Our line crews photograph insulators and fittings on transmission towers, and today somebody has to climb for many of those pictures. We need a power line inspection hexacopter that carries a stills camera beside the tower.

1. Quantity: 60 a year.
2. Payload 1.5 kg, camera and its stabilised mount included. Take-off mass 7.0 kg.
3. Hover for 20 minutes (0.33 h) on 860 W with a fifth of the charge left. Our field chargers serve 22.2 V packs.
4. Total lift at least 1.8 times the take-off weight, for gusts.
5. At most 1,650 mm across the turning rotors. It travels complete in a load space 1,250 mm wide. Making it ready and changing the battery need no tools.
6. Our camera weighs 675 g. Its body is 125 x 74 x 46 mm, lens and hood stand out 82 mm, and it has a 1/4-20 tripod thread. Later cameras may weigh 0.8 kg.
7. Sharp pictures in hover. The camera pans 130 degrees each way, looks straight down and 25 degrees up, stays level while the aircraft leans 25 degrees, and turns at 90 degrees a second.
8. On the ground, the camera clears the surface by 75 mm wherever it points.
9. Payloads hang from two 12 mm rails at 155 mm centres, as on our other equipment.
10. A short circuit in one motor's supply must not cut off the other five. The camera must not fall if a perishable part gives way.
11. It survives landings at 1 m/s on hard ground, and a light shower on the way home.
12. The pilot can tell front from back at 100 m.

The maker is a small machining and sheet-metal workshop. It has no mould tools and cannot work carbon fibre.

**Design reasoning**

**Twenty minutes from one pack**

Hover time sets the rotors, and the rotors set everything else. 860 W for 0.33 h is 284 Wh. With a fifth left over that needs 355 Wh, or 16 Ah at 22.2 V. Such a pack weighs 1.95 kg and suits the field chargers.

Large, slow propellers need the least power. I place the rotor axes on a circle of 505 mm radius, which also puts neighbours 505 mm apart. A 480 mm propeller leaves about 25 mm between discs. A 508 mm one would overlap its neighbour. A 430 mm one needs about 12% more induced power for the same lift, and there is no spare power to give it.

At about 8 kg each rotor carries 13 N in hover, which takes 0.31 N·m at 3,400 rpm. That is 110 W at each shaft and 660 W for six. Losses in motors, controllers and wiring, plus the electronics, bring it to about 860 W. At 4,900 rpm the lift grows with speed squared to 27 N, for 0.65 N·m. A bought outrunner gives 0.03 N·m an ampere: 0.56 N·m at 19 A continuously and 0.75 N·m at 25 A for short spells. So hover uses 55% of the continuous torque, and full lift is for gusts only. There is no gearing.

For the load space I compare folding arms with folding propellers. The pods' outer edges lie 558 mm from the centre, so the frame is 1,116 mm wide and fits 1,250 mm with fixed arms. Only the blades must fold, and six arm hinges with their play disappear. Each bought carbon blade turns on a ground steel bush clamped between a milled 7075 hub and a laser-cut cap. At 4,900 rpm a 16 g blade, with its centre of mass about 114 mm out, pulls 0.016 x 0.114 x 513² = 480 N. That bears on the 6 mm bush and not on a screw thread. A wave washer gives the fold its friction.

**Getting the lift into the hub**

One rotor's 27 N acts 364 mm from the middle of its arm socket, a moment of 9.8 N·m. A single 4 mm plate would take this in bending, at about 80 MPa across a 46 mm lobe, and would flex. Two 2 mm plates 36 mm apart have the same mass and turn it into a push and a pull of 273 N. They are 7075-T6, laser-cut. A full disc of 306 mm would weigh 413 g, so I cut the plates to rings. Two chords under the battery tie the upper ring, and crossed spokes tie the lower one.

The arms are 25 x 0.8 mm 6061 tube. From the socket's mouth the lever is 327 mm, so the tube sees 8.8 N·m and 25 MPa, and the motor rises about 1 mm. A 20 x 1 mm tube weighs the same and bends 1.65 times as far. The arms rise 6 degrees, which lifts the propellers away from the camera's view and costs 0.5% of the lift. Each arm sits in a milled, slit socket with a pinch screw, and a key screw stops it turning.

At the outer end one milled plate carries the motor, the speed controller and the lower half of the tube's clamp. A white nylon pod closes round it. Air enters beside the controller's fins, passes through the plate and the motor, and leaves round the rotor's boss. With 360 of each pod half a year and no mould tools, they are sintered from PA12. So are the leg tees, aerial booms and mast fittings.

**A camera that looks straight down**

The payload rails hang under the lower plate. A carrier plate hangs from them on four 80 mm posts. The mount's cradle stands on top of the carrier on four silicone dampers, so they work in compression. If they all tear, the cradle drops onto the carrier, and its ears stay round the posts.

Three hollow-shaft motors drive pan, roll and tilt directly. Geared servos would be smaller, but their backlash would show in the picture. Each axis passes through the centre of mass of what it turns, so the motors only accelerate it. With 0.01 kg·m² about the pan axis, which is generous, reaching 90 degrees a second in 0.1 s takes 0.16 N·m. The motors give 0.2 continuously and 0.4 at peak. The yokes are bent 6063 box tube, 36 x 15 x 1.2 mm, stiff in torsion and with room for the leads inside. Slots let yokes, tray and camera slide to balance another camera. Posts end each turn just past the controller's range.

The tilt axis lies 190 mm above the ground. The hood's rim reaches at most 98 mm from the crossing of roll and tilt, so 92 mm stay clear. That fixes the leg length. The struts splay 16 degrees to a track of 531 mm, on skids 382 mm long over their rubber ends. Retracting legs would clear the side view but add drives and mass, so I keep them fixed.

**Supply, leads and building**

At the controllers' limit six motors draw 150 A, and the electronics bring it to 154 A. The anti-spark plug is rated at 120 A, and 180 A at peak, so this is for seconds only. There is no main fuse, since a trip would stop all six rotors. Each arm has its own 30 A fuse on a board under the hub. Arm leads run inside the tubes, gimbal leads through the hollow shafts, and aerial leads down the struts. The navigation puck stands on a mast 67 mm above the pack.

The lower plate is built up first with sockets, leg brackets, board and radios. The upper plate closes the hub, then come arms, pods and legs. The gimbal is built on its carrier and screwed to the posts from below. Propellers are balanced on the bench and held by two screws each. Each battery is bonded to its own deck, which drops over four studs and takes four thumb nuts. Only foam tape makes that bond, and if it peeled, nothing else would keep 1.95 kg on the deck. So a 20 mm hook-and-loop strap runs lengthwise round pack and deck and laps 80 mm on top. Below, it lies in the upper plate's middle window, and the deck still sits flat. Sideways the thumb nuts stop a loose pack after 3 mm. Every spare pack therefore needs a deck and a strap.

**Against the brief**

- 60 a year: no made piece needs a mould tool. Whether the workshop has the hours for 36 milled pieces in each aircraft, 2,160 a year, is still to be worked out.
- Take-off mass 7.0 kg: missed. My tally is 7.95 kg before leads, which add about 0.3 kg: battery 1.95, motors 1.08, moving gimbal parts with camera 1.15, propellers 0.43, speed controllers 0.24, structure and electronics 3.1. Aluminium tube and plate are the price of not working carbon fibre. 7.0 kg stays in the specification as the goal. No cheap change sheds 1.25 kg, so I ask the buyer whether 8 kg will do, which already counts on the lighter pack under Hover.
- Payload 1.5 kg: about 1.45 kg with the present camera, still to be weighed with the mount's leads. A 0.8 kg camera brings it to almost 1.6 kg, so there it is missed, and the mount must become 0.15 kg lighter.
- Hover: missed. 284 / 860 = 0.33 h, with no margin, holds at 7.95 kg. The leads raise the power to 860 x (8.25 / 7.95)^1.5 = 909 W, which leaves 0.31 h, and a heavier camera takes more. A 22.2 V pack 0.5 kg lighter, with the same charge and good for 154 A, has to be found: at 7.75 kg hover takes 828 W, which gives 0.34 h. To be tested.
- Lift: 6 x 27 = 162 N against about 81 N with the leads, 2.0 times where 1.8 is asked. Met by calculation.
- Width: about 1,490 mm turning, of 1,650 allowed, and 1,116 mm with the blades folded toward the hub, of 1,250. Met, without tools. The battery also changes by hand, with four thumb nuts and a plug.
- Camera fit: the tray holds the 125 x 74 x 46 mm body by its 1/4-20 thread, with 5 mm of screw engaged. Met.
- Camera movement: 150 degrees each way in pan, 30 in roll, 90 down and 30 up, at 90 degrees a second. The brief asks for 130, 25, 90 and 25, so each is met on its own. A lean forward or back uses up tilt, so at 25 degrees of lean the camera still holds level, but reaches only 5 degrees up or 65 down. Struts enter the picture to the side, and propellers can enter it when the camera looks up. Full tilt in such a lean would take stops and controller range for 50 degrees up and 115 down. I ask the buyer whether the tilt and views that remain are enough.
- Sharp pictures: to be tested.
- Ground clearance: 92 mm against 75, met.
- Rails: 12 mm at 155 mm, met.
- Short circuit: each arm has its own fuse, and a capacitor carries the flight controller through 10 ms while it clears. With the opposite rotor idled too, four give 108 N. Whether the other five controllers ride through the dip in voltage is to be tested. The aircraft then loses its heading, since these four cannot control heading and lean separately. I set the flight controller to give up heading then, let it turn and land, which is to be tested too.
- Torn mounts: met, the cradle is captive. At 156 x 146 mm it cannot pass the carrier's 126 x 118 mm window.
- Landing at 1 m/s: to be tested. I estimate 200 MPa in the hub plates, against about 500 at yield.
- Shower: to be tested. The power board has a cover that drains, but motors and gimbal have no seals.
- Heading: red hubs and red and white reflective bands mark the two front arms. To be tested at 100 m.

The model below has neither the lighter pack nor the lighter mount yet. These two, the landing on four rotors, the workshop's hours, the buyer's answers and the tests still to be done hold up its release.

design.py (build123d, millimetres) builds the pieces and their assembly, and ends with product, the parts list, where each made piece names the folder of its shop programs. Its other words: bodies: what moves as one, the first standing still; joins: how the copies of a body hold; joints: a tree, each at 0 in the pose drawn; stops: copies that meet at the end of a range; cables: drawn only; order: each copy with the way it comes from, and how far; show: about six seconds of the product at work; carries: the load of its use; yearly: how many are made in a year; spec: the ratings, loads, sizes and flows of such a product; drives: what moves each axis; tools: tool points with their payload; balances: it walks, flies, swims or balances. Part 1 of 3:

FILE: design.py
"""Power line inspection hexacopter: ring hub, six rising arms with podded motors and folding propellers, T legs and a three-axis camera gimbal."""
from functools import cache
from math import acos, asin, cos, degrees, pi, radians, sin, sqrt, tan

from build123d import *


# ---------------------------------------------------------------- sizes
M3, M3_CORE, M3_CLEAR, M4 = 3, 2.5, 3.4, 4
TUBE_D, TUBE_WALL, SMALL_WALL, KEY_HOLE = 25, 0.8, 1, 3.2
TUBE_SEAT = TUBE_D + 0.1  # takes drawn tube at its largest
PLATE_T = 2
RUBBER_GRIP = 0.6  # by how much grommets are squeezed and skid ends stretched

# Legs
SPLAY, LEG_X, STRUT_L, STRUT_SEAT = 16, 143, 420, 12
LEG_L = STRUT_L + 2 * STRUT_SEAT
SKID_D, SKID_L = 16, 372
END_D, END_L, END_FLOOR, END_GROOVE, END_RIBS = 28, 30, 5, 1.5, 4
TEE_L, TEE_BAR, TEE_WALL, TEE_PLAY, TEE_BOLT = 44, 48, 3, 0.4, 28
SLEEVE_D, SLEEVE_HOLE, TEE_FLATS, M3_WASHER = 5, 5.2, (33, 28), (9, 3.2, 0.8)  # strut and skid are bonded in the tee; its bolts pass them in spacers as long as it is wide
GLUE_HOLE, GLUE_PITCH = 2.5, 36  # epoxy is injected round the skid
BRACKET_L, FLANGE_W, FLANGE_H, FLANGE_T, BRACKET_SCREWS = 46, 36, 49, 9, (18, 41)
AERIAL_AT, BOOM_TURN, BOOM_L, BOOM_Z, BOOM_ROOT, BOOM_D = 220, 20, 100, 7, 12.5, 9
EYE_D, EYE_T, EYE_DROP, EYE_ROOM = 18, 3, 5, 15
SADDLE_L, SADDLE_H, SADDLE_R = 16, 14, 18.5
COAX_D, TIE_W, TIE_T, TIES_AT = 2.6, 3.6, 1, (-110, -55)
SMA_D, SMA_HOLE, SMA_PITCH, SMA_L, SMA_WASHER, SMA_NUT = 6.35, 6.6, 0.706, 12, (10, 6.5, 0.6), (8, 2)  # SMA bulkhead, 1/4-36: 6.4 stay free for the plug

# Hub
LOWER_Z = END_D / 2 + LEG_L * cos(radians(SPLAY))
HUB_GAP = 36
FLOOR_Z = LOWER_Z + PLATE_T
UPPER_Z = FLOOR_Z + HUB_GAP
TOP_Z = UPPER_Z + PLATE_T
RING_R, RING_IN, LOBE_R, LOBE_L, LOBE_W, LOWER_LOBE_W = 153, 118, 163, 30, 46, 56
SLOT_R, SLOT_W, SLOT_ARC = 136, 16, 24
CHORD_Y, CHORD_W, FLARE_X, FLARE, BAR_W = 44, 16, 62, 25, 12  # two chords under the battery tie the upper ring, and flare into it
SPOKES, SPOKE_W, CENTRE_R, LOWER_IN = (30, 150, 210, 330), 22, 38, 124
DECK_L, DECK_T, DECK_POSTS, DECK_EAR, DECK_RIM, STUD_L = 200, 1.5, (180, 112), 14, (12, 20), 10  # each pack has its own deck, which goes over four studs
THUMB_D, THUMB_H = 12, 7.5
BATTERY_L, BATTERY_W, BATTERY_H, WRAP_SEAM, WRAP_LAP = 216, 94, 48, (2, 0.5), 22
PAD_T, PAD_LAP = 1, 1.5  # foam tape covers the deck's rim and laps over its edges, and bonds the pack to it for good
BATTERY_Z = TOP_Z + DECK_T + PAD_T
BALANCE_PLUG, BALANCE_AT = (18, 4, 8), (-50, 30)  # JST XH, seven poles, kept on the pack's back
STRAP_W, STRAP_T, STRAP_LAP, STRAP_RISE = 20, 1.5, 80, 3  # holds the pack if its tape peels; rises from the deck's edges to the pack's ends
MAST_Y, MAST_D, MAST_L, MAST_SCREWS, MAST_PLAY, FOOT_D, FOOT_T, FOOT_H = -66, 8, 111, 22, 0.4, 30, 4, 22
DISH_D, DISH_T, DISH_NECK, PUCK_OFFSET, PUCK_D, PUCK_H = 44, 3, 14, 24, 72, 14
BOARD_D, BOARD_T, BOARD_SCREWS, BOARD_GAP = 116, 1.6, 45, 10  # M3 on a 45 mm square
ARM_PAD_R, ARM_PAD_GAP, MAIN_PAD_Y, MAIN_PAD_GAP, BOARD_PLUG_Y, BOARD_PLUG_X = 52, 7.2, 49, 15, -54, 13
ARM_PAD_HOLE, MAIN_PAD_HOLE, GIMBAL_PAD_HOLE = 4.5, 4.8, 1.6  # solder holes for an XT60 socket, for 8 AWG and for 18 AWG wire
GIMBAL_PAD_Y, GIMBAL_PAD_GAP = -50, 4.8
MAIN_LEAD_D, ARM_LEAD_D, PHASE_D = 6.5, 3.5, 3  # silicone wire of 8, 14 and 16 AWG
GRIP_HOLE, GRIP_NOTCH, GRIP_TAB = 9.5, 7, (31, 57)  # the battery leads slip sideways into a tab of the lower plate, where grommets grip them
COVER_D, COVER_H, COVER_RIM, COVER_WALL, COVER_BOSS, COVER_NOTCH, DRAIN_D, DRAIN_R = 120, 14.4, 4, 1, 7, (40, 11), 4, 52
BOARD_Z = LOWER_Z - BOARD_GAP
PILOT, PILOT_PAD = (39, 54, 16), (34, 48, 4)  # flight controller and its foam
VIDEO, VIDEO_AT, MODEM, MODEM_AT = (56, 42, 30), (-14, -134), (50, 28, 13), (-8, 134)
EYEBALL, EYEBALL_AT, RECEIVER, RECEIVER_AT = (22, 24, 26), (32, -134), (24, 34, 10), (42, -83)
UNIT_SCREWS = {VIDEO: (40, 0), MODEM: (36, 0), EYEBALL: (12, 0), RECEIVER: (0, 22)}
SWITCH_AT, SWITCH_D, SWITCH_PITCH, SWITCH_L = (28, 132), 12, 0.75, 14

# Arm sockets, and the slit nose that they share with the leg brackets
DIHEDRAL, SOCKET_R, SOCKET_BACK, SOCKET_FRONT, SOCKET_W, SOCKET_SCREWS = 6, 147, 13, 15, 33, (18, 27)
SOCKET_MOUTH, SOCKET_DEPTH, SOCKET_THREAD, SOCKET_DRILL, WAIST, WAIST_R = 37, 47, 7.5, 9.5, 2, 6.5
CHANNEL_X, CHANNEL_W, CHANNEL_DEEP = 12, 19, 2.5  # lightens both plate faces between the screws
NOSE_D, LUG_Y, LUG_H, LUG_L, LUG_FILLET, LEAD_IN, WIRE_BORE = 30, 23, 12, 14, 5.5, 0.8, 20
PINCH_X, PINCH_Y, KEY_X, SEAT_D, SEAT_DEEP = -6.5, 19, -11, 6.5, 0.4
SLIT_W, SLIT_R, SLIT_X, SLIT_Y = 1, 20, -14, 31
ARM_L, POD_AT = 346, 364
BAND_AT, BAND_L, BAND_T = 56, 60, 0.2

# Motor mount
CLAMP_X, CLAMP_L, CLAMP_W, CLAMP_GAP, CLAMP_SEAT, CROWN_Z, CROWN_W, CLAMP_FILLET = -34, 13, 38, 1, 12, 16.5, 12, 3
CLAMP_SCREWS, CLAMP_THREAD, CLAMP_DRILL = (6.8, 32), 9, 11.5  # the screws stand close to the tube in deep lugs, so that the halves don't curl and pinch it
WING_Z, MOUNT_T, MOUNT_R, FORK_GAP, FORK_ROOT, RELIEF_D, SINK_D, FINGER_W, BOSS_D, MOUNT_FILLET = 5, 3, 22, 27, -18, 10, 6.72, 10, 8, 4.2
RIB_Z, RIB_END, RIB_FILLET, BOSS_THREAD = -15, -9, 3.2, 6  # two ribs run from the tube's saddle to beside the motor's screws
AIR_D, AIR_R = 8, 16  # the motor's four air holes go on through its plate
MOTOR_PCD, MOTOR_D, MOTOR_H, PROP_SCREWS, SHAFT_D = 25, 52, 34, 12, 4  # 4 x M3 on 25; propeller seat 4 with 2 x M3 at 12
ESC, ESC_X, ESC_SCREWS, ESC_T, HEAT_SINK, FINS = (28, 52), 6, 60, 1.6, (20, 34), 9
MOUNT_Z = -WING_Z - MOUNT_T

# Pods
POD_D, POD_WALL, POD_TOP, POD_BOTTOM, POD_EDGE = 98, 1.2, 25, 27, 7
POD_CROWN, POD_TOP_TAPER, POD_BOTTOM_TAPER, POD_MOUTH, POD_NOTCH = 1.5, 8, 5, 34, 25.6
POST_R, POST_ANGLES, POST_D, POST_PILOT, POST_CLEAR, POST_FLOOR = 35, (0, 115, 245), 6.8, 2.3, 3.3, 2
WELL_D, SPIGOT_HOLE, SPIGOT_D, SPIGOT_H = 6.6, 6, 5.7, 1.2
VENT_L, VENT_W, VENTS_AT, SINK_PLAY = 36, 4.5, (-26, -18.5, -11, 23), 1.5  # air comes in beside and through the speed controller's fins

# Propellers
PIVOT_X, HUB_R, HUB_END_R, HUB_T, CAP_T, BOSS_R, SPINE_W, SPINE_L = 32, 12, 7.5, 4, 2, 10, 4, 45
WINDOW_X, WINDOW_Y, WINDOW_L, WINDOW_W = 19.5, 4.5, 11, 3.2
ROOT_R, ROOT_T, NECK_L, ROOT_HOLE, PIVOT_HOLE = 9, 4.3, 14, 6.1, 4.2
SHIM, WAVE_WASHER, WAVES, WAVE_FREE, WAVE_GAP = (12, 6.1, 0.5), (12, 6.4, 0.2), 3, 1, 0.7  # the wave washer alone sets the friction of the fold
SPINE_H = ROOT_T + 2 * SHIM[2] + WAVE_GAP
BUSH_SEAT, BUSH_SUNK = 6, 2
PIVOT_BUSH = (BUSH_SEAT - 0.03, 4.1, BUSH_SUNK + SPINE_H)  # stands in the hub, and is bolted solid between hub and cap
# Blade sections from the pivot outward: x, y of the leading and trailing edge, their z, edge thickness, rise of the back
BLADE_ROOT = [(NECK_L, ROOT_R, -ROOT_R, 0, 0, ROOT_T, 0), (28, 10.5, -19, 2.2, -4.4, 2, 1.9), (42, 12, -29, 4.5, -8.5, 0.6, 3)]
BLADE_SPAN = [BLADE_ROOT[-1], (97, 10.5, -22.5, 3, -5, 0.5, 2.3), (152, 9, -16, 1.8, -2.6, 0.5, 1.6), (208, 7, -9, 0.9, -1.1, 0.5, 0.8)]
ROTOR_ANGLES = (76, 168, 15, 88, 113, 75)
FOLDS = [(3, -3), (-2, 2), (0, 1), (-2, 1), (3, -2), (7, -8)]
FOLD_STOP = 107

# Rails and gimbal
RAIL_D, RAIL_L, RAIL_X, HANGER_Y, CARRIER_Y = 12, 150, 77.5, 45, 62  # 12 mm payload rails at 155 centres
HANGER_W, HANGER_T, HANGER_BASE, HANGER_BACK, HANGER_SCREWS, HANGER_SLIT, HANGER_THREAD = 30, 7, 12, 9, 21, 2, 8
RAIL_SEAT, RAIL_CHAMFER = RAIL_D + 0.15, 0.4  # takes drawn and anodised tube at its largest
RAIL_Z = LOWER_Z - HANGER_BASE
# The carrier hangs on four posts. The cradle stands on its dampers and loads them in compression; ears round the posts keep it captive
DROP, POST_FLATS, DROP_POSTS = 80, 8, (2 * RAIL_X - HANGER_SCREWS, 2 * CARRIER_Y)
CARRIER, CARRIER_WINDOW, CARRIER_R, CARRIER_TAB = (148, 138), (128, 118), 63, (106, 12)
DAMPERS, DAMPER_D, DAMPER_H, DAMPER_THREAD = (104, 96), 15, 15, 5
CRADLE_R, CRADLE_ARM, CRADLE_BAR, EAR_D, EAR_HOLE = 24, 14, 10, 22, 14
CARRIER_Z = RAIL_Z - HANGER_BASE - DROP - PLATE_T
CRADLE_Z = CARRIER_Z + PLATE_T + DAMPER_H
STEADY, STEADY_AT = (50, 40, 14), (0, DAMPERS[1] / 2)  # gimbal controller
UNIT_SCREWS[STEADY] = (36, 0)
HOLDER, HOLDER_AT, HOLDER_SCREWS = (28, 10, 11), (90, -21), 22  # of the gimbal's socket
GIMBAL_D, GIMBAL_H, GIMBAL_PCD, GIMBAL_BORE, GIMBAL_THREAD, YOKE_BORE = 47, 25, 30, 10, 6, 12
YOKE_W, YOKE_T, YOKE_WALL, YOKE_CORNER, YOKE_BEND, YOKE_TAIL = 36, 15, 1.2, 1.5, 45, 27  # box tube, with the leads inside
YOKE_TRIM, TRIM_SLOT, YOKE_WINDOW, CABLE_SLOT, CABLE_HOLE = 6, 3.6, (40, 28), 13, 22  # each yoke slides under its screws to balance its axis
TRAY_T, TRAY_W, TRAY_TOP, TRAY_CORNER, TRAY_BEND, TRAY_TRIM, TRAY_HEAD = 5, 40, 21, 14, 7, 4, (32, 48)
PAN_Z = CRADLE_Z - GIMBAL_H
# Each axis passes through the centre of mass of all that it turns: roll and tilt cross ahead of the pan axis, and the camera sits left of them and back
PAN_DROP, CAMERA_Y, ROLL_Y, TILT_X, LOOK_UP = 137, -19, 91, 57, 12
LENS_X, TRIPOD_Y, CAMERA_FOOT = -9.5, 21, 34.5
CAMERA_Z = PAN_Z - PAN_DROP
CAMERA, BODY_X, LENS_Z, LENS_D, HOOD_D, LENS_L, CAMERA_MIDDLE = (125, 46, 74), -12, 36, 68, 80, 82, (-10, -22, 38)  # from the tripod socket
CAMERA_PLUG, CAMERA_PLUG_AT = (8, 18, 8.5), (9, 32)  # angled, in the camera's side behind the tray's leg
TRIPOD_D, TRIPOD_PITCH, TRIPOD_SLOT = 6.35, 1.27, (34.6, 6.6)  # 1/4-20 UNC tripod thread; the camera slides 14 each way
SENSOR, SENSOR_AT = (14, 12, 4), (-27, -13)  # inertial sensor, on the tray's ear
# A post beside each motor ends its turn just past the controller's range
STOP_D, STOP_L, STOP_THREAD, PAN_STOP_R, ROLL_STOP, TILT_STOPS, STOP_EAR = 6, 30, 10, DAMPERS[1] / 2, 40, (-40, 95), 36
PAN_STOP = 180 - degrees(asin((YOKE_W + STOP_D) / 2 / PAN_STOP_R))
ROLL_STOP_R = (YOKE_W + STOP_D) / 2 / cos(radians(ROLL_STOP))
TILT_STOP_R = (TRAY_W + STOP_D) / 2 / cos(radians(TILT_STOPS[0]))
# Each yoke: first motor's axis to the inside of the second leg, first face to the second axis, that leg's end and its stop from there
PAN_YOKE = (CAMERA_Y + ROLL_Y + GIMBAL_H, PAN_DROP, 24, -ROLL_STOP_R)
ROLL_YOKE = (TILT_X + GIMBAL_H, ROLL_Y, 36, TILT_STOP_R)

BASE = (Align.CENTER, Align.CENTER, Align.MIN)
HANG = (Align.CENTER, Align.CENTER, Align.MAX)
FLIP = Rot(180, 0, 0)


def grid(x, y):
    """The corners of a pattern x by y; two points if one of them is 0."""
    return sorted({(i * x / 2, j * y / 2) for i in (-1, 1) for j in (-1, 1)})


def polar(r, angles):
    return [(r * cos(radians(a)), r * sin(radians(a))) for a in angles]


def shifted(points, by):
    return [(x + by[0], y + by[1]) for x, y in points]


def filled(sketch, vertex):
    """How many degrees round a vertex the material fills."""
    return 15 * sum(face.is_inside(Vector(vertex) + Vector(x, y)) for face in sketch.faces() for x, y in polar(0.1, range(3, 360, 15)))


def inner_corners(sketch):
    return [v for v in sketch.vertices() if filled(sketch, v) > 200]


def outer_corners(sketch):
    return [v for v in sketch.vertices() if filled(sketch, v) < 160]


ARM_ANGLES = range(0, 360, 60)
MOTOR_HOLES = polar(MOTOR_PCD / 2, (45, 135, 225, 315))
GIMBAL_HOLES = polar(GIMBAL_PCD / 2, (45, 135, 225, 315))
POSTS = polar(POST_R, POST_ANGLES)
AIR_HOLES = polar(AIR_R, (0, 90, 180, 270))
CLAMP_HOLES, ESC_HOLES = shifted(grid(*CLAMP_SCREWS), (CLAMP_X, 0)), shifted(grid(0, ESC_SCREWS), (ESC_X, 0))
SOCKET_HOLES = [(x * cos(radians(a)) - y * sin(radians(a)), x * sin(radians(a)) + y * cos(radians(a))) for a in ARM_ANGLES for x, y in shifted(grid(*SOCKET_SCREWS), (SOCKET_R, 0))]
BRACKET_HOLES = [p for side in (1, -1) for p in shifted(grid(*BRACKET_SCREWS), (side * LEG_X, 0))]
HEAD_POCKETS, HEAD_ROOM = shifted(grid(*SOCKET_SCREWS), (SOCKET_R - LEG_X, 0)), 2  # the leg bracket sits over the socket's screw heads
FOOT_HOLES = polar(MAST_SCREWS / 2, (0, 90, 180, 270))
MAST_HOLES = shifted(FOOT_HOLES, (0, MAST_Y))
MAIN_PADS = shifted(grid(MAIN_PAD_GAP, 0), (0, MAIN_PAD_Y))
BOARD_HOLES, HOLDER_HOLES = grid(BOARD_SCREWS, BOARD_SCREWS), shifted(grid(HOLDER_SCREWS, 0), HOLDER_AT)


def hanger_holes(y, side):
    """The screws of four rail clamps: side 1 across their slits, -1 on their solid side."""
    return grid(2 * RAIL_X + side * HANGER_SCREWS, 2 * y)


def unit_holes(size, at):
    return shifted(grid(*UNIT_SCREWS[size]), at)


LOWER_HOLES = [*SOCKET_HOLES, *BRACKET_HOLES, *hanger_holes(HANGER_Y, 1), *hanger_holes(HANGER_Y, -1), *grid(*DECK_POSTS), *BOARD_HOLES,
               *unit_holes(VIDEO, VIDEO_AT), *unit_holes(MODEM, MODEM_AT), *unit_holes(EYEBALL, EYEBALL_AT)]
UPPER_HOLES = [*SOCKET_HOLES, *grid(*DECK_POSTS), *MAST_HOLES, *unit_holes(RECEIVER, RECEIVER_AT)]
DECK_HOLES = grid(*DECK_POSTS)
CARRIER_HOLES = [*grid(*DROP_POSTS), *grid(*DAMPERS), *HOLDER_HOLES]
CRADLE_HOLES = [*grid(*DAMPERS), *GIMBAL_HOLES, *unit_holes(STEADY, STEADY_AT), (0, -PAN_STOP_R)]


# ---------------------------------------------------------------- laser-cut plates
def plate(outline, holes, thickness=PLATE_T):
    with BuildPart() as p:
        extrude(outline, thickness)
        with Locations(*holes):
            Hole(M3_CLEAR / 2)
    return p.part


def upper_plate_sketch():
    near, far = CHORD_Y - CHORD_W / 2, CHORD_Y + CHORD_W / 2
    wide = far + (RING_IN - FLARE_X) * tan(radians(FLARE))
    with BuildSketch() as windows:
        Circle(RING_IN)
        with PolarLocations(0, 2):
            Polygon((-RING_IN, near), (RING_IN, near), (RING_IN, wide), (FLARE_X, far), (-FLARE_X, far), (-RING_IN, wide), align=None, mode=Mode.SUBTRACT)
        with Locations((0, -CHORD_Y)):
            RectangleRounded(FOOT_D + 2, FOOT_D / 2 - MAST_Y - CHORD_Y + 1, 5, align=(Align.CENTER, Align.MAX), mode=Mode.SUBTRACT)
        with Locations((0, -CHORD_Y), (RECEIVER_AT[0], -CHORD_Y)):
            Rectangle(BAR_W, RING_IN, align=(Align.CENTER, Align.MAX), mode=Mode.SUBTRACT)
        fillet(outer_corners(windows), 4)
    with BuildSketch() as s:
        Circle(RING_R)
        with PolarLocations(LOBE_R - LOBE_L / 2, 6):
            RectangleRounded(LOBE_L, LOBE_W, 6)
        fillet(inner_corners(s), 6)
        add(windows.sketch, mode=Mode.SUBTRACT)
        for a in SPOKES:
            SlotArc(Edge.make_circle(SLOT_R, start_angle=a - SLOT_ARC / 2, end_angle=a + SLOT_ARC / 2), SLOT_W, mode=Mode.SUBTRACT)
        with Locations(SWITCH_AT):
            Circle(SWITCH_D / 2 + 0.1, mode=Mode.SUBTRACT)
    return s.sketch


def make_upper_plate():
    return plate(upper_plate_sketch(), UPPER_HOLES)


def lower_plate_sketch():
    with BuildSketch() as windows:
        Circle(LOWER_IN)
        Circle(CENTRE_R, mode=Mode.SUBTRACT)
        RectangleRounded(*GRIP_TAB, 3, align=(Align.CENTER, Align.MIN), mode=Mode.SUBTRACT)
        for a in SPOKES[:2]:
            Rectangle(2 * RING_R, SPOKE_W, rotation=a, mode=Mode.SUBTRACT)
        fillet([v for v in outer_corners(windows) if Vector(v).length > RAIL_X], 16)
        fillet(outer_corners(windows), 3)
    with BuildSketch() as s:
        Circle(RING_R)
        with PolarLocations(LOBE_R - LOBE_L / 2, 6):
            Trapezoid(LOWER_LOBE_W + 2 * LOBE_L, LOBE_L, 45, rotation=-90)
        fillet(s.vertices(), 12)
        add(windows.sketch, mode=Mode.SUBTRACT)
        with Locations(*MAIN_PADS):
            Circle(GRIP_HOLE / 2, mode=Mode.SUBTRACT)
            Rectangle(GRIP_NOTCH, GRIP_HOLE, align=(Align.CENTER, Align.MIN), mode=Mode.SUBTRACT)
    return s.sketch


def make_lower_plate():
    return plate(lower_plate_sketch(), LOWER_HOLES)


def deck_window_sketch(lap=0):
    with BuildSketch() as s:
        RectangleRounded(DECK_L - 2 * (DECK_RIM[0] + lap), BATTERY_W - 2 * (DECK_RIM[1] + lap), 8 - lap)
    return s.sketch


def deck_sketch():
    with BuildSketch() as s:
        RectangleRounded(DECK_L, BATTERY_W, 1)
        with Locations(*grid(DECK_POSTS[0], 0)):
            SlotCenterToCenter(DECK_POSTS[1], DECK_EAR, rotation=90)
        fillet(inner_corners(s), 1.5)
        add(deck_window_sketch(), mode=Mode.SUBTRACT)
    return s.sketch


def make_deck():
    return plate(deck_sketch(), DECK_HOLES, DECK_T)


def battery_tape_sketch():
    with BuildSketch() as s:
        RectangleRounded(DECK_L + 2 * PAD_LAP, BATTERY_W + 2 * PAD_LAP, PAD_LAP)
        add(deck_window_sketch(PAD_LAP), mode=Mode.SUBTRACT)
    return s.sketch


def make_battery_tape():
    with BuildPart() as p:
        extrude(battery_tape_sketch(), PAD_T)
    return p.part


def carrier_sketch():
    with BuildSketch() as window:
        Circle(CARRIER_R)
        Rectangle(*CARRIER_WINDOW, mode=Mode.INTERSECT)
    with BuildSketch() as s:
        RectangleRounded(*CARRIER, 7)
        with Locations((0, HOLDER_AT[1])):
            RectangleRounded(*CARRIER_TAB, 4, align=(Align.MIN, Align.CENTER))
        fillet(inner_corners(s), 4)
        add(window.sketch, mode=Mode.SUBTRACT)
    return s.sketch


def make_carrier_plate():
    return plate(carrier_sketch(), CARRIER_HOLES)


def cradle_sketch():
    with BuildSketch() as s:
        Circle(CRADLE_R)
        for post in grid(*DROP_POSTS)[:2]:
            SlotCenterPoint((0, 0), post, CRADLE_ARM)
        with Locations(*grid(0, DAMPERS[1])):
            Rectangle(DAMPERS[0], CRADLE_BAR)
        with Locations(*grid(*DROP_POSTS)):
            Circle(EAR_D / 2)
        fillet(inner_corners(s), 3)
        with Locations(*grid(*DROP_POSTS)):
            Circle(EAR_HOLE / 2, mode=Mode.SUBTRACT)
        Circle(YOKE_BORE / 2, mode=Mode.SUBTRACT)
    return s.sketch


def make_cradle_plate():
    return plate(cradle_sketch(), CRADLE_HOLES)


def pad_sketch(length, width):
    with BuildSketch() as s:
        RectangleRounded(length, width, 3)
    return s.sketch


def make_controller_pad():
    with BuildPart() as p:
        extrude(pad_sketch(*PILOT_PAD[:2]), PILOT_PAD[2])
    return p.part


def make_power_board():
    with BuildPart() as p:
        Cylinder(BOARD_D / 2, BOARD_T, align=BASE)
        with Locations(*BOARD_HOLES):
            Hole(3.2 / 2)
        with Locations(*MAIN_PADS):
            Hole(MAIN_PAD_HOLE / 2)
        with Locations(*shifted(grid(GIMBAL_PAD_GAP, 0), (-BOARD_PLUG_X, GIMBAL_PAD_Y))):
            Hole(GIMBAL_PAD_HOLE / 2)
        with PolarLocations(ARM_PAD_R, 6):
            with Locations(*grid(0, ARM_PAD_GAP)):
                Hole(ARM_PAD_HOLE / 2)
    return p.part


def make_board_cover():
    """Its bosses bear on the board at z = 0; the small leads leave by a notch at the front, and water by six drains."""
    with BuildPart() as p:
        with Locations((0, 0, COVER_RIM)):
            Cylinder(COVER_D / 2, COVER_H + COVER_RIM, align=HANG)
            chamfer(p.edges().sort_by(Axis.Z)[0], COVER_WALL / 2)
            Cylinder(COVER_D / 2 - COVER_WALL, COVER_H + COVER_RIM - COVER_WALL, align=HANG, mode=Mode.SUBTRACT)
        with Locations((0, -COVER_D / 2, COVER_RIM)):
            Box(COVER_NOTCH[0], COVER_NOTCH[0], COVER_NOTCH[1], align=HANG, mode=Mode.SUBTRACT)
        with Locations(*BOARD_HOLES):
            Cylinder(COVER_BOSS / 2, COVER_H, align=HANG)
            Hole(M3_CLEAR / 2)
        with PolarLocations(DRAIN_R, 6):
            Hole(DRAIN_D / 2)
    return p.part


# ---------------------------------------------------------------- milled fittings
def nose_sketch():
    """Across the tube: the collar with its pinch lug."""
    with BuildSketch() as s:
        Circle(NOSE_D / 2)
        Rectangle(LUG_Y, LUG_H, align=(Align.MIN, Align.CENTER))
        fillet(inner_corners(s), LUG_FILLET)
        fillet(s.vertices().group_by(Axis.X)[-1], 1)
    return s.sketch


def nose_cuts(depth):
    """Bore, wire way, slit, pinch screw and key screw. The bore lies along X with its mouth at the origin."""
    r = TUBE_SEAT / 2
    with BuildPart() as p:
        with BuildSketch():
            Polygon((0, 0), (0, r + LEAD_IN), (-LEAD_IN, r), (-depth, r), (-depth, WIRE_BORE / 2), (-depth - 20, WIRE_BORE / 2), (-depth - 20, 0), align=None)
        revolve(axis=Axis.X)
        with BuildSketch():
            with Locations((0, SLIT_Y)):
                SlotCenterToCenter(-2 * SLIT_X, 2 * SLIT_R)
        extrude(amount=SLIT_W / 2, both=True)
        with Locations((PINCH_X, PINCH_Y)):
            Cylinder(M3_CLEAR / 2, LUG_H, align=BASE)
            Cylinder(M3 / 2, LUG_H, align=HANG)
        with Locations((KEY_X, 0)):
            Cylinder(M3 / 2, NOSE_D / 2, align=BASE)
        with Locations((PINCH_X, PINCH_Y, LUG_H / 2 - SEAT_DEEP), (KEY_X, 0, NOSE_D / 2 - SEAT_DEEP)):
            Cylinder(SEAT_D / 2, 6, align=BASE)
    return p.part


def socket_sketch():
    """The arm socket from above."""
    with BuildSketch() as s:
        with Locations((-SOCKET_BACK, 0)):
            Rectangle(SOCKET_BACK + SOCKET_MOUTH + 3, SOCKET_W, align=(Align.MIN, Align.CENTER))
        with Locations((SOCKET_MOUTH - LUG_L, 0)):
            Rectangle(LUG_L + 3, LUG_Y + 1, align=(Align.MIN, Align.MIN))
        fillet(inner_corners(s), WAIST_R)
        fillet(s.vertices().group_by(Axis.X)[0], 3)
        with Locations(*grid(0, SOCKET_W + 2 * (WAIST_R - WAIST))):
            Circle(WAIST_R, mode=Mode.SUBTRACT)
    return s.sketch


def channel_sketch():
    with BuildSketch() as s:
        with Locations((CHANNEL_X, 0)):
            RectangleRounded(CHANNEL_X + SOCKET_BACK + WAIST_R, CHANNEL_W, WAIST_R, align=(Align.MAX, Align.CENTER))
    return s.sketch


RISE = Rot(0, -DIHEDRAL, 0)


def make_arm_socket():
    shoulder = Plane(RISE * Plane.YZ.offset(SOCKET_FRONT).location)
    with BuildPart() as p:
        with BuildSketch(shoulder):
            Rectangle(2 * LUG_Y, 2 * HUB_GAP)
        extrude(amount=-SOCKET_DEPTH)
        with BuildSketch(shoulder):
            add(nose_sketch())
        extrude(amount=SOCKET_MOUTH - SOCKET_FRONT)
        extrude(socket_sketch(), HUB_GAP / 2, both=True, mode=Mode.INTERSECT)
        add(RISE * Pos(SOCKET_MOUTH, 0, 0) * nose_cuts(SOCKET_DEPTH), mode=Mode.SUBTRACT)
        for face in (Pos(0, 0, HUB_GAP / 2), Pos(0, 0, -HUB_GAP / 2) * FLIP):
            with Locations(*[face * Pos(x, y) for x, y in grid(*SOCKET_SCREWS)]):
                Cylinder(M3 / 2, SOCKET_THREAD, align=HANG, mode=Mode.SUBTRACT)
                Cylinder(M3_CORE / 2, SOCKET_DRILL, align=HANG, mode=Mode.SUBTRACT)
            extrude(face * channel_sketch(), -CHANNEL_DEEP, mode=Mode.SUBTRACT)
    return p.part


def flange_sketch():
    with BuildSketch() as s:
        w, h = FLANGE_W / 2, FLANGE_H / 2
        Polygon((-w, -h), (w, -h), (LUG_Y + 1, -LUG_H), (LUG_Y + 1, LUG_H), (w, h), (-w, h), align=None)
        fillet(s.vertices(), 5)
    return s.sketch


STRUT = Rot(0, 90 - SPLAY, 0) * Rot(90, 0, 0)  # X down the right strut, Y outward, Z forward


def make_leg_bracket():
    """Along the strut; the face that lies on the lower plate passes through the origin."""
    level = STRUT.inverse()
    with BuildPart() as p:
        with BuildSketch(Plane.YZ.offset(FLANGE_T)):
            add(flange_sketch())
        extrude(amount=-2 * FLANGE_T)
        with BuildSketch(Plane.YZ.offset(FLANGE_T)):
            add(nose_sketch())
        extrude(amount=BRACKET_L - FLANGE_T)
        split(bisect_by=Plane(level), keep=Keep.BOTTOM)
        add(Pos(BRACKET_L, 0, 0) * nose_cuts(BRACKET_L - STRUT_SEAT), mode=Mode.SUBTRACT)
        with Locations(*[level * Pos(x, y) for x, y in grid(*BRACKET_SCREWS)]):
            Cylinder(M3 / 2, 2 * FLANGE_T, align=HANG, mode=Mode.SUBTRACT)
        with Locations(*[level * Pos(x, y) for x, y in HEAD_POCKETS]):
            Cylinder(SEAT_D / 2, HEAD_ROOM, align=HANG, mode=Mode.SUBTRACT)
    return p.part


def clamp_sketch():
    with BuildSketch() as s:
        Rectangle(CLAMP_W, 2 * CLAMP_SEAT)
        foot = (CROWN_W / 2 + CROWN_Z - CLAMP_SEAT, CLAMP_SEAT)
        Polygon((-foot[0], foot[1]), foot, (CROWN_W / 2, CROWN_Z), (-CROWN_W / 2, CROWN_Z), align=None)
        Circle(TUBE_D / 2, mode=Mode.SUBTRACT)
        with Locations((0, CLAMP_GAP / 2)):
            Rectangle(2 * CLAMP_W, CLAMP_W, align=(Align.CENTER, Align.MIN), mode=Mode.INTERSECT)
        fillet(inner_corners(s), CLAMP_FILLET)
    return s.sketch


def make_tube_clamp():
    """One half; the tube lies along X."""
    with BuildPart() as p:
        with BuildSketch(Plane.YZ):
            add(clamp_sketch())
        extrude(amount=CLAMP_L / 2, both=True)
        with Locations(*grid(*CLAMP_SCREWS)):
            Hole(M3_CLEAR / 2)
        Hole(M3 / 2)
    return p.part


def hanger_sketch():
    with BuildSketch() as s:
        with Locations((0, HANGER_BASE)):
            Rectangle(HANGER_W, HANGER_BASE + HANGER_BACK, align=(Align.CENTER, Align.MAX))
        fillet(s.vertices().group_by(Axis.Y)[0], 2.5)
        Circle(RAIL_SEAT / 2, mode=Mode.SUBTRACT)
        Rectangle(HANGER_W, HANGER_SLIT, align=(Align.MIN, Align.CENTER), mode=Mode.SUBTRACT)
    return s.sketch


def make_rail_clamp():
    """The rail lies along Z; the outer screw crosses the slit and draws it shut."""
    with BuildPart() as p:
        extrude(hanger_sketch(), HANGER_T / 2, both=True)
        solid, slit = [Pos(x, HANGER_BASE) * Rot(-90, 0, 0) for x, _ in grid(HANGER_SCREWS, 0)]
        with Locations(solid):
            CounterBoreHole(M3_CORE / 2, M3 / 2, HANGER_THREAD)
        with Locations(slit):
            Hole(M3 / 2)
        with Locations(Pos(HANGER_SCREWS / 2, 0) * Rot(-90, 0, 0)):
            Cylinder(M3_CLEAR / 2, HANGER_BASE, align=BASE, mode=Mode.SUBTRACT)
    return p.part


# ---------------------------------------------------------------- tubes, along X from 0
ARM_KEYS = (SOCKET_DEPTH + KEY_X, POD_AT + CLAMP_X - SOCKET_MOUTH + SOCKET_DEPTH)
STRUT_KEY, STRUT_BOLT = BRACKET_L - STRUT_SEAT + KEY_X, LEG_L - TEE_BOLT - STRUT_SEAT


def tube(d, wall, length, keys=(), bolts=()):
    with BuildPart() as p:
        with BuildSketch(Plane.YZ):
            Circle(d / 2)
            Circle(d / 2 - wall, mode=Mode.SUBTRACT)
        extrude(amount=length)
        for x in keys:
            with Locations((x, 0)):
                Cylinder(KEY_HOLE / 2, d, align=BASE, mode=Mode.SUBTRACT)
        for x in bolts:
            with Locations((x, 0)):
                Hole(SLEEVE_HOLE / 2)
    return p.part


def make_arm_tube():
    return tube(TUBE_D, TUBE_WALL, ARM_L, keys=ARM_KEYS)


def make_strut():
    return tube(TUBE_D, TUBE_WALL, STRUT_L, keys=[STRUT_KEY], bolts=[STRUT_BOLT])


def make_skid():
    return tube(SKID_D, SMALL_WALL, SKID_L, bolts=[SKID_L / 2])


def make_rail():
    with BuildPart() as p:
        add(tube(RAIL_D, SMALL_WALL, RAIL_L))
        chamfer(p.edges().filter_by(GeomType.CIRCLE).group_by(SortBy.RADIUS)[-1], RAIL_CHAMFER)
    return p.part


def make_mast():
    return tube(MAST_D, SMALL_WALL, MAST_L)


# ---------------------------------------------------------------- motor plate and pod
SADDLE_BACK, SADDLE_FRONT = CLAMP_X - CLAMP_L / 2, CLAMP_X + CLAMP_L / 2


def motor_plate_sketch():
    """Round the motor's foot, back to the saddle, with fingers for the pod's posts and the speed controller."""
    with BuildSketch() as s:
        Circle(MOUNT_R)
        with Locations((SADDLE_BACK, 0)):
            Rectangle(ESC_X - SADDLE_BACK, CLAMP_W, align=(Align.MIN, Align.CENTER))
        fillet(s.vertices().group_by(Axis.X)[0], 1)
        SlotCenterPoint((POST_R / 2, 0), POSTS[0], FINGER_W)
        SlotCenterPoint((POSTS[1][0], 0), POSTS[1], FINGER_W)
        SlotCenterPoint((ESC_X, 0), ESC_HOLES[1], BOSS_D)
        fillet(inner_corners(s), MOUNT_FILLET)
    return s.sketch


def fork_sketch(end):
    """The room between the ribs, from the saddle to x = end."""
    with BuildSketch() as s:
        with Locations((SADDLE_FRONT, 0)):
            RectangleRounded(end - SADDLE_FRONT, FORK_GAP, RIB_FILLET, align=(Align.MIN, Align.CENTER))
    return s.sketch


def ribs_sketch():
    """What stands out under the plate: the saddle, its two ribs and the speed controller's bosses."""
    with BuildSketch() as s:
        with Locations((SADDLE_BACK, 0)):
            Rectangle(RIB_END - SADDLE_BACK, CLAMP_W, align=(Align.MIN, Align.CENTER))
        fillet(s.vertices().group_by(Axis.X)[0], 1)
        add(fork_sketch(0), mode=Mode.SUBTRACT)
        with Locations(*ESC_HOLES):
            Circle(BOSS_D / 2)
    return s.sketch


def make_motor_plate():
    """In one piece with the lower half of the tube's clamp; the tube's axis is X, the motor's Z."""
    with BuildPart() as p:
        with BuildSketch(Plane.XY.offset(MOUNT_Z)):
            add(motor_plate_sketch())
        extrude(amount=-MOUNT_Z - CLAMP_GAP / 2)
        with Locations((SADDLE_FRONT, 0, -WING_Z)):
            Box(POD_D, POD_D, WING_Z, align=(Align.MIN, Align.CENTER, Align.MIN), mode=Mode.SUBTRACT)
        with BuildSketch(Plane.XY.offset(MOUNT_Z)):
            add(ribs_sketch())
        extrude(amount=RIB_Z - MOUNT_Z)
        extrude(fork_sketch(FORK_ROOT), RIB_Z, mode=Mode.SUBTRACT)
        with BuildSketch(Plane.YZ.offset(SADDLE_BACK)):
            Circle(TUBE_D / 2)
        extrude(amount=CLAMP_L + RIB_FILLET, mode=Mode.SUBTRACT)
        Hole(RELIEF_D / 2)
        with Locations(*AIR_HOLES):
            Hole(AIR_D / 2)
        with Locations(*POSTS):
            Hole(SPIGOT_HOLE / 2)
        with Locations(*[(x, y, -CLAMP_GAP / 2) for x, y in CLAMP_HOLES]):
            CounterBoreHole(M3_CORE / 2, M3 / 2, CLAMP_THREAD, CLAMP_DRILL)
        with Locations(*[Pos(x, y, RIB_Z) * FLIP for x, y in ESC_HOLES]):
            CounterBoreHole(M3_CORE / 2, M3 / 2, BOSS_THREAD)
        with Locations(*[Pos(x, y, MOUNT_Z) * FLIP for x, y in MOTOR_HOLES]):
            CounterSinkHole(M3_CLEAR / 2, SINK_D / 2, counter_sink_angle=90)
    return p.part


def pod_body(height, taper, crown, wall=0):
    """A solid cup on the seam, z = 0, less a wall; height is negative for the lower one."""
    up, rim, high = (1 if height > 0 else -1), POD_D / 2 - wall, abs(height) - wall
    edge = (rim - (high - crown) * tan(radians(taper)), up * (high - crown))
    with BuildPart() as p:
        with BuildSketch(Plane.XZ) as s:
            with BuildLine():
                Polyline((0, up * high), (0, 0), (rim, 0), edge)
                TangentArc((0, up * high), edge, tangent=(1, 0)) if crown else Line((0, up * high), edge)
            make_face()
            fillet(s.vertices().sort_by_distance(edge)[0], POD_EDGE - wall)
        revolve(axis=Axis.Z)
    return p.part


def make_pod_top():
    reach = POD_TOP + WING_Z - POD_CROWN
    with BuildPart() as p:
        add(pod_body(POD_TOP, POD_TOP_TAPER, POD_CROWN))
        add(pod_body(POD_TOP, POD_TOP_TAPER, POD_CROWN, POD_WALL), mode=Mode.SUBTRACT)
        with Locations(*[(x, y, -WING_Z) for x, y in POSTS]):
            Cylinder(POST_D / 2, reach, align=BASE)
            Cylinder(SPIGOT_D / 2, SPIGOT_H, align=HANG)
        with Locations(*[(x, y, -WING_Z - SPIGOT_H) for x, y in POSTS]):
            Cylinder(POST_PILOT / 2, reach / 2, align=BASE, mode=Mode.SUBTRACT)
        Cylinder(POD_MOUTH / 2, 2 * POD_TOP, align=BASE, mode=Mode.SUBTRACT)
        with Locations((-POD_D / 2, 0)):
            Cylinder(POD_NOTCH / 2, 16, rotation=(0, 90, 0), mode=Mode.SUBTRACT)
    return p.part


def make_pod_bottom():
    """Its screws are sunk in three wells."""
    with BuildPart() as p:
        add(pod_body(-POD_BOTTOM, POD_BOTTOM_TAPER, 0))
        add(pod_body(-POD_BOTTOM, POD_BOTTOM_TAPER, 0, POD_WALL), mode=Mode.SUBTRACT)
        with Locations(*[(x, y, MOUNT_Z) for x, y in POSTS]):
            Cylinder(WELL_D / 2 + POD_WALL, POD_BOTTOM + MOUNT_Z, align=HANG)
            Cylinder(SPIGOT_D / 2, SPIGOT_H, align=BASE)
        with Locations(*[Pos(x, y, -POD_BOTTOM) * FLIP for x, y in POSTS]):
            CounterBoreHole(POST_CLEAR / 2, WELL_D / 2, POD_BOTTOM + MOUNT_Z - POST_FLOOR)
        with BuildSketch(Plane.XY.offset(-POD_BOTTOM)):
            with Locations(*[(x, 0) for x in VENTS_AT]):
                SlotOverall(VENT_L, VENT_W, rotation=90)
            with Locations((ESC_X, 0)):
                RectangleRounded(HEAT_SINK[0] + 2 * SINK_PLAY, HEAT_SINK[1] + 2 * SINK_PLAY, SINK_PLAY)
        extrude(amount=2 * POD_WALL, mode=Mode.SUBTRACT)
        with Locations((-POD_D / 2, 0)):
            Cylinder(POD_NOTCH / 2, 16, rotation=(0, 90, 0), mode=Mode.SUBTRACT)
    return p.part


# ---------------------------------------------------------------- propeller
def hub_sketch():
    lean = (HUB_R - HUB_END_R) / PIVOT_X
    middle, end = [(x + r * lean, r * sqrt(1 - lean ** 2)) for x, r in ((0, HUB_R), (PIVOT_X, HUB_END_R))]
    with BuildSketch() as s:
        with BuildLine():
            ThreePointArc((0, HUB_R), polar(HUB_R, [86])[0], middle)
            Line(middle, end)
            TangentArc(end, (PIVOT_X + HUB_END_R, 0), tangent=Vector(end) - Vector(middle))
            mirror(about=Plane.XZ)
            mirror(about=Plane.YZ)
        make_face()
        with Locations(*grid(2 * WINDOW_X, 2 * WINDOW_Y)):
            SlotOverall(WINDOW_L, WINDOW_W, mode=Mode.SUBTRACT)
    return s.sketch


def spine_sketch():
    """Spaces the cap from the hub, and ends the blades' fold."""
    with BuildSketch() as s:
        Circle(BOSS_R)
        SlotOverall(SPINE_L, SPINE_W)
        fillet(inner_corners(s), 3.5)
    return s.sketch


def make_blade_hub():
    with BuildPart() as p:
        extrude(hub_sketch(), HUB_T)
        extrude(spine_sketch(), HUB_T + SPINE_H)
        Hole(SHAFT_D / 2)
        with Locations(*grid(0, PROP_SCREWS)):
            Hole(M3_CLEAR / 2)
        with Locations(*[(x, y, HUB_T) for x, y in grid(2 * PIVOT_X, 0)]):
            CounterBoreHole(PIVOT_HOLE / 2, BUSH_SEAT / 2, BUSH_SUNK)
    return p.part


def make_hub_cap():
    with BuildPart() as p:
        extrude(hub_sketch(), CAP_T)
        with Locations(*grid(0, PROP_SCREWS)):
            Hole(M3_CLEAR / 2)
        with Locations(*grid(2 * PIVOT_X, 0)):
            Hole(PIVOT_HOLE / 2)
    return p.part


def aerofoil(x, lead, trail, z_lead, z_trail, land, rise):
    stations = [(1 - cos(k * pi / 8)) / 2 for k in range(9)]
    back = lambda u: 2.6 * sqrt(u) * (1 - u)
    side = lambda way, full: [(x, lead + u * (trail - lead), z_lead + u * (z_trail - z_lead) + way * (land / 2 + full * rise * back(u))) for u in stations]
    upper, lower = side(1, 1), side(-1, 0.1)
    curves = [Edge.make_spline([Vector(q) for q in points], parameters=list(range(9))) for points in (upper, lower)]
    return Face(Wire([curves[0], Edge.make_line(upper[-1], lower[-1]), curves[1], Edge.make_line(lower[0], upper[0])]))


@cache
def make_left_blade():
    """Turns anticlockwise seen from above; the pivot is the origin."""
    with BuildPart() as p:
        with BuildSketch():
            Circle(ROOT_R)
            Rectangle(NECK_L, 2 * ROOT_R, align=(Align.MIN, Align.CENTER))
            Circle(ROOT_HOLE / 2, mode=Mode.SUBTRACT)
        extrude(amount=ROOT_T / 2, both=True)
        loft([aerofoil(*row) for row in BLADE_ROOT])
        loft([aerofoil(*row) for row in BLADE_SPAN])
    return p.part


def make_right_blade():
    with BuildPart() as p:
        add(make_left_blade())
        mirror(about=Plane.XZ, mode=Mode.REPLACE)
    return p.part


# ---------------------------------------------------------------- leg fittings and mast
def make_tee():
    """The skid lies along Z, and the strut comes from -X."""
    r, bar = TUBE_D / 2 + TEE_WALL, SKID_D / 2 + TEE_WALL
    with BuildPart() as p:
        with BuildSketch():
            Polygon((0, 0), (0, bar - 1), (-STRUT_SEAT, r), (2 - TEE_L, r), (-TEE_L, r - 1), (-TEE_L, 0), align=None)
        revolve(axis=Axis.X)
        with BuildSketch(Plane.XZ) as s:
            Rectangle(bar, TEE_BAR, align=(Align.MIN, Align.CENTER))
            chamfer(s.vertices().group_by(Axis.X)[-1], 1)
        revolve(axis=Axis.Z)
        with Locations((-TEE_BOLT, 0)):
            Cylinder(5.5, TEE_FLATS[0])
        Cylinder(5.5, TEE_FLATS[1], rotation=(90, 0, 0))
        with BuildSketch():
            bore = (TUBE_D + TEE_PLAY) / 2
            Polygon((-STRUT_SEAT, 0), (-STRUT_SEAT, bore), (LEAD_IN - TEE_L, bore), (-TEE_L, bore + LEAD_IN), (-TEE_L, 0), align=None)
        revolve(axis=Axis.X, mode=Mode.SUBTRACT)
        with Locations((0, 0, TEE_BAR / 2), Pos(0, 0, -TEE_BAR / 2) * FLIP):
            CounterSinkHole((SKID_D + TEE_PLAY) / 2, SKID_D / 2 + LEAD_IN, TEE_BAR / 2, 90)
        with Locations((-TEE_BOLT, 0), Rot(90, 0, 0)):
            Hole((SLEEVE_D + TEE_PLAY) / 2)
        with Locations(*[Pos(0, 0, z) * Rot(90, 0, 0) for _, z in grid(0, GLUE_PITCH)]):
            Cylinder(GLUE_HOLE / 2, TEE_BAR, align=BASE, mode=Mode.SUBTRACT)
    return p.part


def make_skid_end():
    """Open toward +Z; its bore is stretched by the skid."""
    pitch = END_L / END_RIBS
    with BuildPart() as p:
        with BuildSketch(Plane.XZ) as s:
            Rectangle(END_D / 2, END_L, align=(Align.MIN, Align.MIN))
            fillet(s.vertices().group_by(Axis.X)[-1], 3)
            with Locations(*[(END_D / 2, k * pitch) for k in range(1, END_RIBS)]):
                Circle(END_GROOVE, mode=Mode.SUBTRACT)
        revolve(axis=Axis.Z)
        with Locations((0, 0, END_L)):
            CounterSinkHole((SKID_D - RUBBER_GRIP) / 2, SKID_D / 2 + LEAD_IN, END_L - END_FLOOR, 90)
    return p.part


def make_aerial_boom():
    """Its saddle is the upper half of a tube clamp, in that clamp's coordinates."""
    with BuildPart() as p:
        with BuildSketch(Plane.YZ):
            RectangleRounded(CLAMP_W + 2, 2 * SADDLE_H, 1)
            Circle(SADDLE_R)
            Circle(TUBE_D / 2, mode=Mode.SUBTRACT)
            with Locations((0, CLAMP_GAP / 2)):
                Rectangle(2 * CLAMP_W, CLAMP_W, align=(Align.CENTER, Align.MIN), mode=Mode.INTERSECT)
        extrude(amount=SADDLE_L / 2, both=True)
        with Locations(Pos(0, CLAMP_W / 2, BOOM_Z) * Rot(-90, 0, 0)):
            Cone(BOOM_ROOT / 2, BOOM_D / 2, BOOM_L - CLAMP_W / 2, align=BASE)
        with Locations(Pos(EYE_DROP - EYE_T, BOOM_L, BOOM_Z) * Rot(0, 90, 0)):
            Cylinder(EYE_D / 2, EYE_T, align=BASE)
            Cylinder(EYE_ROOM / 2, BOOM_ROOT, align=HANG, mode=Mode.SUBTRACT)
            Hole(SMA_HOLE / 2)
        with Locations(*grid(*CLAMP_SCREWS)):
            Hole(M3_CLEAR / 2)
    return p.part


def make_mast_foot():
    with BuildPart() as p:
        Cylinder(FOOT_D / 2, FOOT_T, align=BASE)
        Cone(8, 7, FOOT_H, align=BASE)
        with Locations((0, 0, FOOT_H)):
            CounterSinkHole((MAST_D + MAST_PLAY) / 2, MAST_D / 2 + LEAD_IN, FOOT_H - FOOT_T, 90)
        with Locations(*FOOT_HOLES):
            Hole(M3_CLEAR / 2)
    return p.part


def make_puck_dish():
    """The mast ends at the origin; the puck's middle lies behind it."""
    with BuildPart() as p:
        with BuildSketch():
            with Locations((0, PUCK_OFFSET)):
                Circle(DISH_D / 2)
            SlotCenterPoint((0, PUCK_OFFSET / 2), (0, 0), 16)
        extrude(amount=DISH_T)
        Cone(6.5, 7.5, DISH_NECK, align=HANG)
        with Locations(Pos(0, 0, -DISH_NECK) * FLIP):
            CounterSinkHole((MAST_D + MAST_PLAY) / 2, MAST_D / 2 + LEAD_IN, DISH_NECK, 90)
    return p.part


# ---------------------------------------------------------------- gimbal yokes
def trim_slots(trim):
    """For a motor's four screws; the slots lie along X."""
    with BuildSketch() as s:
        with Locations(*GIMBAL_HOLES):
            SlotCenterToCenter(2 * trim, TRIM_SLOT)
    return s.sketch


def yoke_slots_sketch():
    with BuildSketch() as s:
        add(trim_slots(YOKE_TRIM))
        SlotCenterToCenter(2 * YOKE_TRIM, CABLE_SLOT)
    return s.sketch


def yoke_window_sketch():
    with BuildSketch() as s:
        RectangleRounded(*YOKE_WINDOW, SEAT_D / 2)
    return s.sketch


def yoke(reach, rise, end, stop):
    """The first leg lies on z = 0 round the origin; the second is bent up, with its inside at x = reach. Screws go in through the wall that they don't bear on."""
    middle, screws = YOKE_T / 2, [*GIMBAL_HOLES, (stop, 0)]
    second = Plane((reach, 0, rise), x_dir=(0, 0, 1), z_dir=(1, 0, 0))
    with BuildPart() as p:
        with BuildLine(Plane.XZ):
            FilletPolyline((-YOKE_TAIL, middle), (reach + middle, middle), (reach + middle, rise + end), radius=YOKE_BEND)
        with BuildSketch(Plane.YZ.offset(-YOKE_TAIL)):
            with Locations((0, middle)):
                RectangleRounded(YOKE_W, YOKE_T, YOKE_CORNER)
                RectangleRounded(YOKE_W - 2 * YOKE_WALL, YOKE_T - 2 * YOKE_WALL, YOKE_CORNER - YOKE_WALL, mode=Mode.SUBTRACT)
        sweep()
        extrude(yoke_slots_sketch(), middle, mode=Mode.SUBTRACT)
        extrude(Pos(0, 0, middle) * yoke_window_sketch(), middle, mode=Mode.SUBTRACT)
        with BuildSketch(second):
            Circle(CABLE_HOLE / 2)
            with Locations(*screws):
                Circle(M3_CLEAR / 2)
        extrude(amount=middle, mode=Mode.SUBTRACT)
        with BuildSketch(second.offset(middle)):
            with Locations(*screws):
                Circle(SEAT_D / 2)
        extrude(amount=middle, mode=Mode.SUBTRACT)
    return p.part


def make_pan_yoke():
    return yoke(*PAN_YOKE)


def make_roll_yoke():
    return yoke(*ROLL_YOKE)

def tray_leg_sketch():
    """On the tilt motor, X downward and Y ahead, as far as the bend; its ear meets the stop when the camera looks down."""
    ear = TILT_STOP_R * sin(radians(TILT_STOPS[1] - 90)) + STOP_D / 2
    with BuildSketch() as s:
        with Locations((-TRAY_TOP, 0)):
            Rectangle(TRAY_TOP + CAMERA_FOOT - TRAY_BEND, TRAY_W, align=(Align.MIN, Align.CENTER))
        fillet(s.vertices().group_by(Axis.X)[0].sort_by(Axis.Y)[-1], TRAY_CORNER)
        with Locations((0, -ear)):
            Rectangle(STOP_EAR, TRAY_W / 2 - ear, align=Align.MAX)
        fillet(s.vertices().group_by(Axis.X)[0] + inner_corners(s), 2)
        Circle(YOKE_BORE / 2, mode=Mode.SUBTRACT)
        add(trim_slots(TRAY_TRIM), mode=Mode.SUBTRACT)
    return s.sketch


def tray_foot_sketch():
    """Under the camera, from the bend on: X away from the tilt motor's face and Y ahead. Its head lies round the tripod screw."""
    start, x, y, (length, width) = TRAY_T + TRAY_BEND, TILT_X - LENS_X, -TRIPOD_Y, TRAY_HEAD
    near, far, half = x - length / 2, x + length / 2, TRAY_W / 2
    with BuildSketch() as s:
        Polygon((start, half), (start, -half), (start + half, -half), (near, y - width / 2), (far, y - width / 2), (far, y + width / 2), (near, half), align=None)
        fillet([v for v in s.vertices() if v.X > start + 1], 8)
        with Locations((x, y)):
            SlotOverall(*TRIPOD_SLOT, rotation=90, mode=Mode.SUBTRACT)
    return s.sketch


def make_camera_tray():
    """Its leg lies on z = 0 round the tilt axis; the foot is bent up, with its inside at x = CAMERA_FOOT."""
    with BuildPart() as p:
        extrude(tray_leg_sketch(), TRAY_T)
        with BuildSketch(Plane.XZ):
            with Locations((CAMERA_FOOT - TRAY_BEND, TRAY_T + TRAY_BEND)):
                Circle(TRAY_BEND + TRAY_T)
                Circle(TRAY_BEND, mode=Mode.SUBTRACT)
                Rectangle(TRAY_W, TRAY_W, align=(Align.MIN, Align.MAX), mode=Mode.INTERSECT)
        extrude(amount=TRAY_W / 2, both=True)
        with BuildSketch(Plane((CAMERA_FOOT + TRAY_T, 0, 0), x_dir=(0, 0, 1), z_dir=(-1, 0, 0))):
            add(tray_foot_sketch())
        extrude(amount=TRAY_T)
    return p.part


# ---------------------------------------------------------------- bought units
def make_motor_stator():
    """Base, bearing tube and the 18 teeth of the stack."""
    with BuildPart() as p:
        Cylinder(MOUNT_R, 4, align=BASE)
        with Locations(*AIR_HOLES):
            Hole(AIR_D / 2)
        with Locations(*MOTOR_HOLES):
            Hole(M3 / 2)
        Cylinder(7, 20, align=BASE)
        with BuildSketch(Plane.XY.offset(7.5)):
            Circle(23)
            Circle(21.5, mode=Mode.SUBTRACT)
            with PolarLocations(22, 18, start_angle=10):
                Rectangle(4, 1.8, mode=Mode.SUBTRACT)
            with PolarLocations(17, 18):
                Rectangle(10, 2.2)
            Circle(13)
        extrude(amount=12)
        Hole(3.8)
        Cylinder(4.5, 6, align=BASE, mode=Mode.SUBTRACT)
        with Locations((0, 0, 16)):
            Cylinder(4.5, 4, align=BASE, mode=Mode.SUBTRACT)
    return p.part


def make_motor_winding():
    with BuildPart() as p:
        with BuildSketch(Plane.YZ.offset(13.4)):
            with Locations((0, 13.5)):
                RectangleRounded(4.4, 16, 2)
                Rectangle(2.2, 12, mode=Mode.SUBTRACT)
        coil = extrude(amount=7.8, mode=Mode.PRIVATE)
        with Locations((0, 0, 5)):
            Cylinder(15, 1, align=BASE)
        Hole(13.2)
        with PolarLocations(0, 18):
            add(coil)
    return p.part


def make_motor_rotor():
    """Vented bell with 24 magnets, propeller seat and shaft."""
    r, shaft = MOTOR_D / 2, SHAFT_D / 2 - 0.01
    with BuildPart() as p:
        with BuildSketch(Plane.XZ):
            Polygon((0, 0.4), (shaft, 0.4), (shaft, 1.35), (1.6, 1.35), (1.6, 2), (shaft, 2), (shaft, 20), (2.8, 20), (2.8, 22.5), (r - 1.2, 22.5), (r - 1.2, 5), (r, 5), (r, 23.5), (r - 1, 24.5),
                    (BOSS_R, 24.5), (BOSS_R, MOTOR_H), (shaft, MOTOR_H), (shaft, MOTOR_H + 3.6), (shaft - 0.4, MOTOR_H + 4), (0, MOTOR_H + 4), align=None)
        revolve(axis=Axis.Z)
        with BuildSketch(Plane.XY.offset(7.5)):
            with PolarLocations(24.15, 24):
                Rectangle(1.7, 5)
        extrude(amount=12)
        with BuildSketch(Plane.XY.offset(22)):
            with PolarLocations(17, 6):
                SlotOverall(13, 9, rotation=90)
        extrude(amount=3, mode=Mode.SUBTRACT)
        with Locations(*[(x, y, MOTOR_H) for x, y in grid(0, PROP_SCREWS)]):
            Hole(M3 / 2, 7)
    return p.part


def ring(outside, bore, height):
    with BuildPart() as p:
        Cylinder(outside / 2, height, align=BASE)
        Hole(bore / 2)
    return p.part


def make_wave_washer():
    """At its free height."""
    (outside, bore, t), angles = WAVE_WASHER, range(0, 360 // WAVES + 1, 10)
    r, rise = (outside + bore) / 4, (WAVE_FREE - t) / 2
    with BuildPart() as p:
        for a in angles:
            with BuildSketch(Plane.XZ.rotated((0, 0, a))):
                with Locations((r, t / 2 + rise - rise * cos(radians(WAVES * a)))):
                    Rectangle((outside - bore) / 2, t)
        wave = loft(mode=Mode.PRIVATE)
        with PolarLocations(0, WAVES):
            add(wave)
    return p.part


def make_circlip():
    with BuildPart() as p:
        add(ring(7, 3.2, 0.6))
        Box(7, 2.6, 2, align=(Align.MIN, Align.CENTER, Align.CENTER), mode=Mode.SUBTRACT)
    return p.part


def make_speed_controller():
    """Board with two ears on z = 0; under it terminals, capacitors, and the transistors on a heat sink whose fins end in the pod's floor."""
    deep = POD_BOTTOM + RIB_Z - ESC_T
    with BuildPart() as p:
        with BuildSketch():
            RectangleRounded(*ESC, 2)
            SlotCenterToCenter(ESC_SCREWS, BOSS_D, rotation=90)
            with Locations(*grid(0, ESC_SCREWS)):
                Circle(M3_CLEAR / 2, mode=Mode.SUBTRACT)
        extrude(amount=-ESC_T)
        with Locations((0, 0, -ESC_T)):
            with GridLocations(9, 5.5, 2, 6):
                Box(6, 5, 1.2, align=HANG)
            with Locations(*grid(ESC[0] - 3, 0)):
                Box(3, 30, 4, align=HANG)
        with Locations((0, 0, -ESC_T - 1.2)):
            Box(*HEAT_SINK, 2, align=HANG)
            with GridLocations(0, (HEAT_SINK[1] - 1.2) / (FINS - 1), 1, FINS):
                Box(HEAT_SINK[0], 1.2, deep - 1.2, align=HANG)
        with Locations(*[(0, y, -ESC_T - 3) for _, y in grid(0, 43)]):
            Cylinder(3.3, 18, rotation=(0, 90, 0))
    return p.part


def make_gimbal_stator():
    with BuildPart() as p:
        Cylinder(GIMBAL_D / 2, 7, align=BASE)
        chamfer(p.edges().sort_by(Axis.Z)[0], 0.8)
        Cylinder(20, 17, align=BASE)
        with Locations(FLIP):
            CounterBoreHole(7.5, 9, 2.5)
        with Locations(*[Pos(x, y) * FLIP for x, y in GIMBAL_HOLES]):
            Hole(M3 / 2, GIMBAL_THREAD)
    return p.part


def make_gimbal_rotor():
    r, bore = GIMBAL_D / 2, GIMBAL_BORE / 2
    with BuildPart() as p:
        with BuildSketch(Plane.XZ):
            Polygon((bore, 0.8), (8.5, 0.8), (8.5, 2.45), (7.48, 2.45), (7.48, 17.05), (9, 17.05), (9, 18), (20.4, 18), (20.4, 7.5), (r, 7.5), (r, GIMBAL_H - 1.5), (r - 1.5, GIMBAL_H), (bore, GIMBAL_H), align=None)
        revolve(axis=Axis.Z)
        with Locations(*[(x, y, GIMBAL_H) for x, y in GIMBAL_HOLES]):
            Hole(M3 / 2, GIMBAL_THREAD)
    return p.part


def make_damper():
    with BuildPart() as p:
        with BuildSketch(Plane.XZ):
            with BuildLine():
                Polyline((6, DAMPER_H - 2), (6, DAMPER_H), (0, DAMPER_H), (0, 0), (6, 0), (6, 2))
                ThreePointArc((6, 2), (DAMPER_D / 2, DAMPER_H / 2), (6, DAMPER_H - 2))
            make_face()
        revolve(axis=Axis.Z)
        with Locations(FLIP, (0, 0, DAMPER_H)):
            Hole(M3 / 2, DAMPER_THREAD)
    return p.part
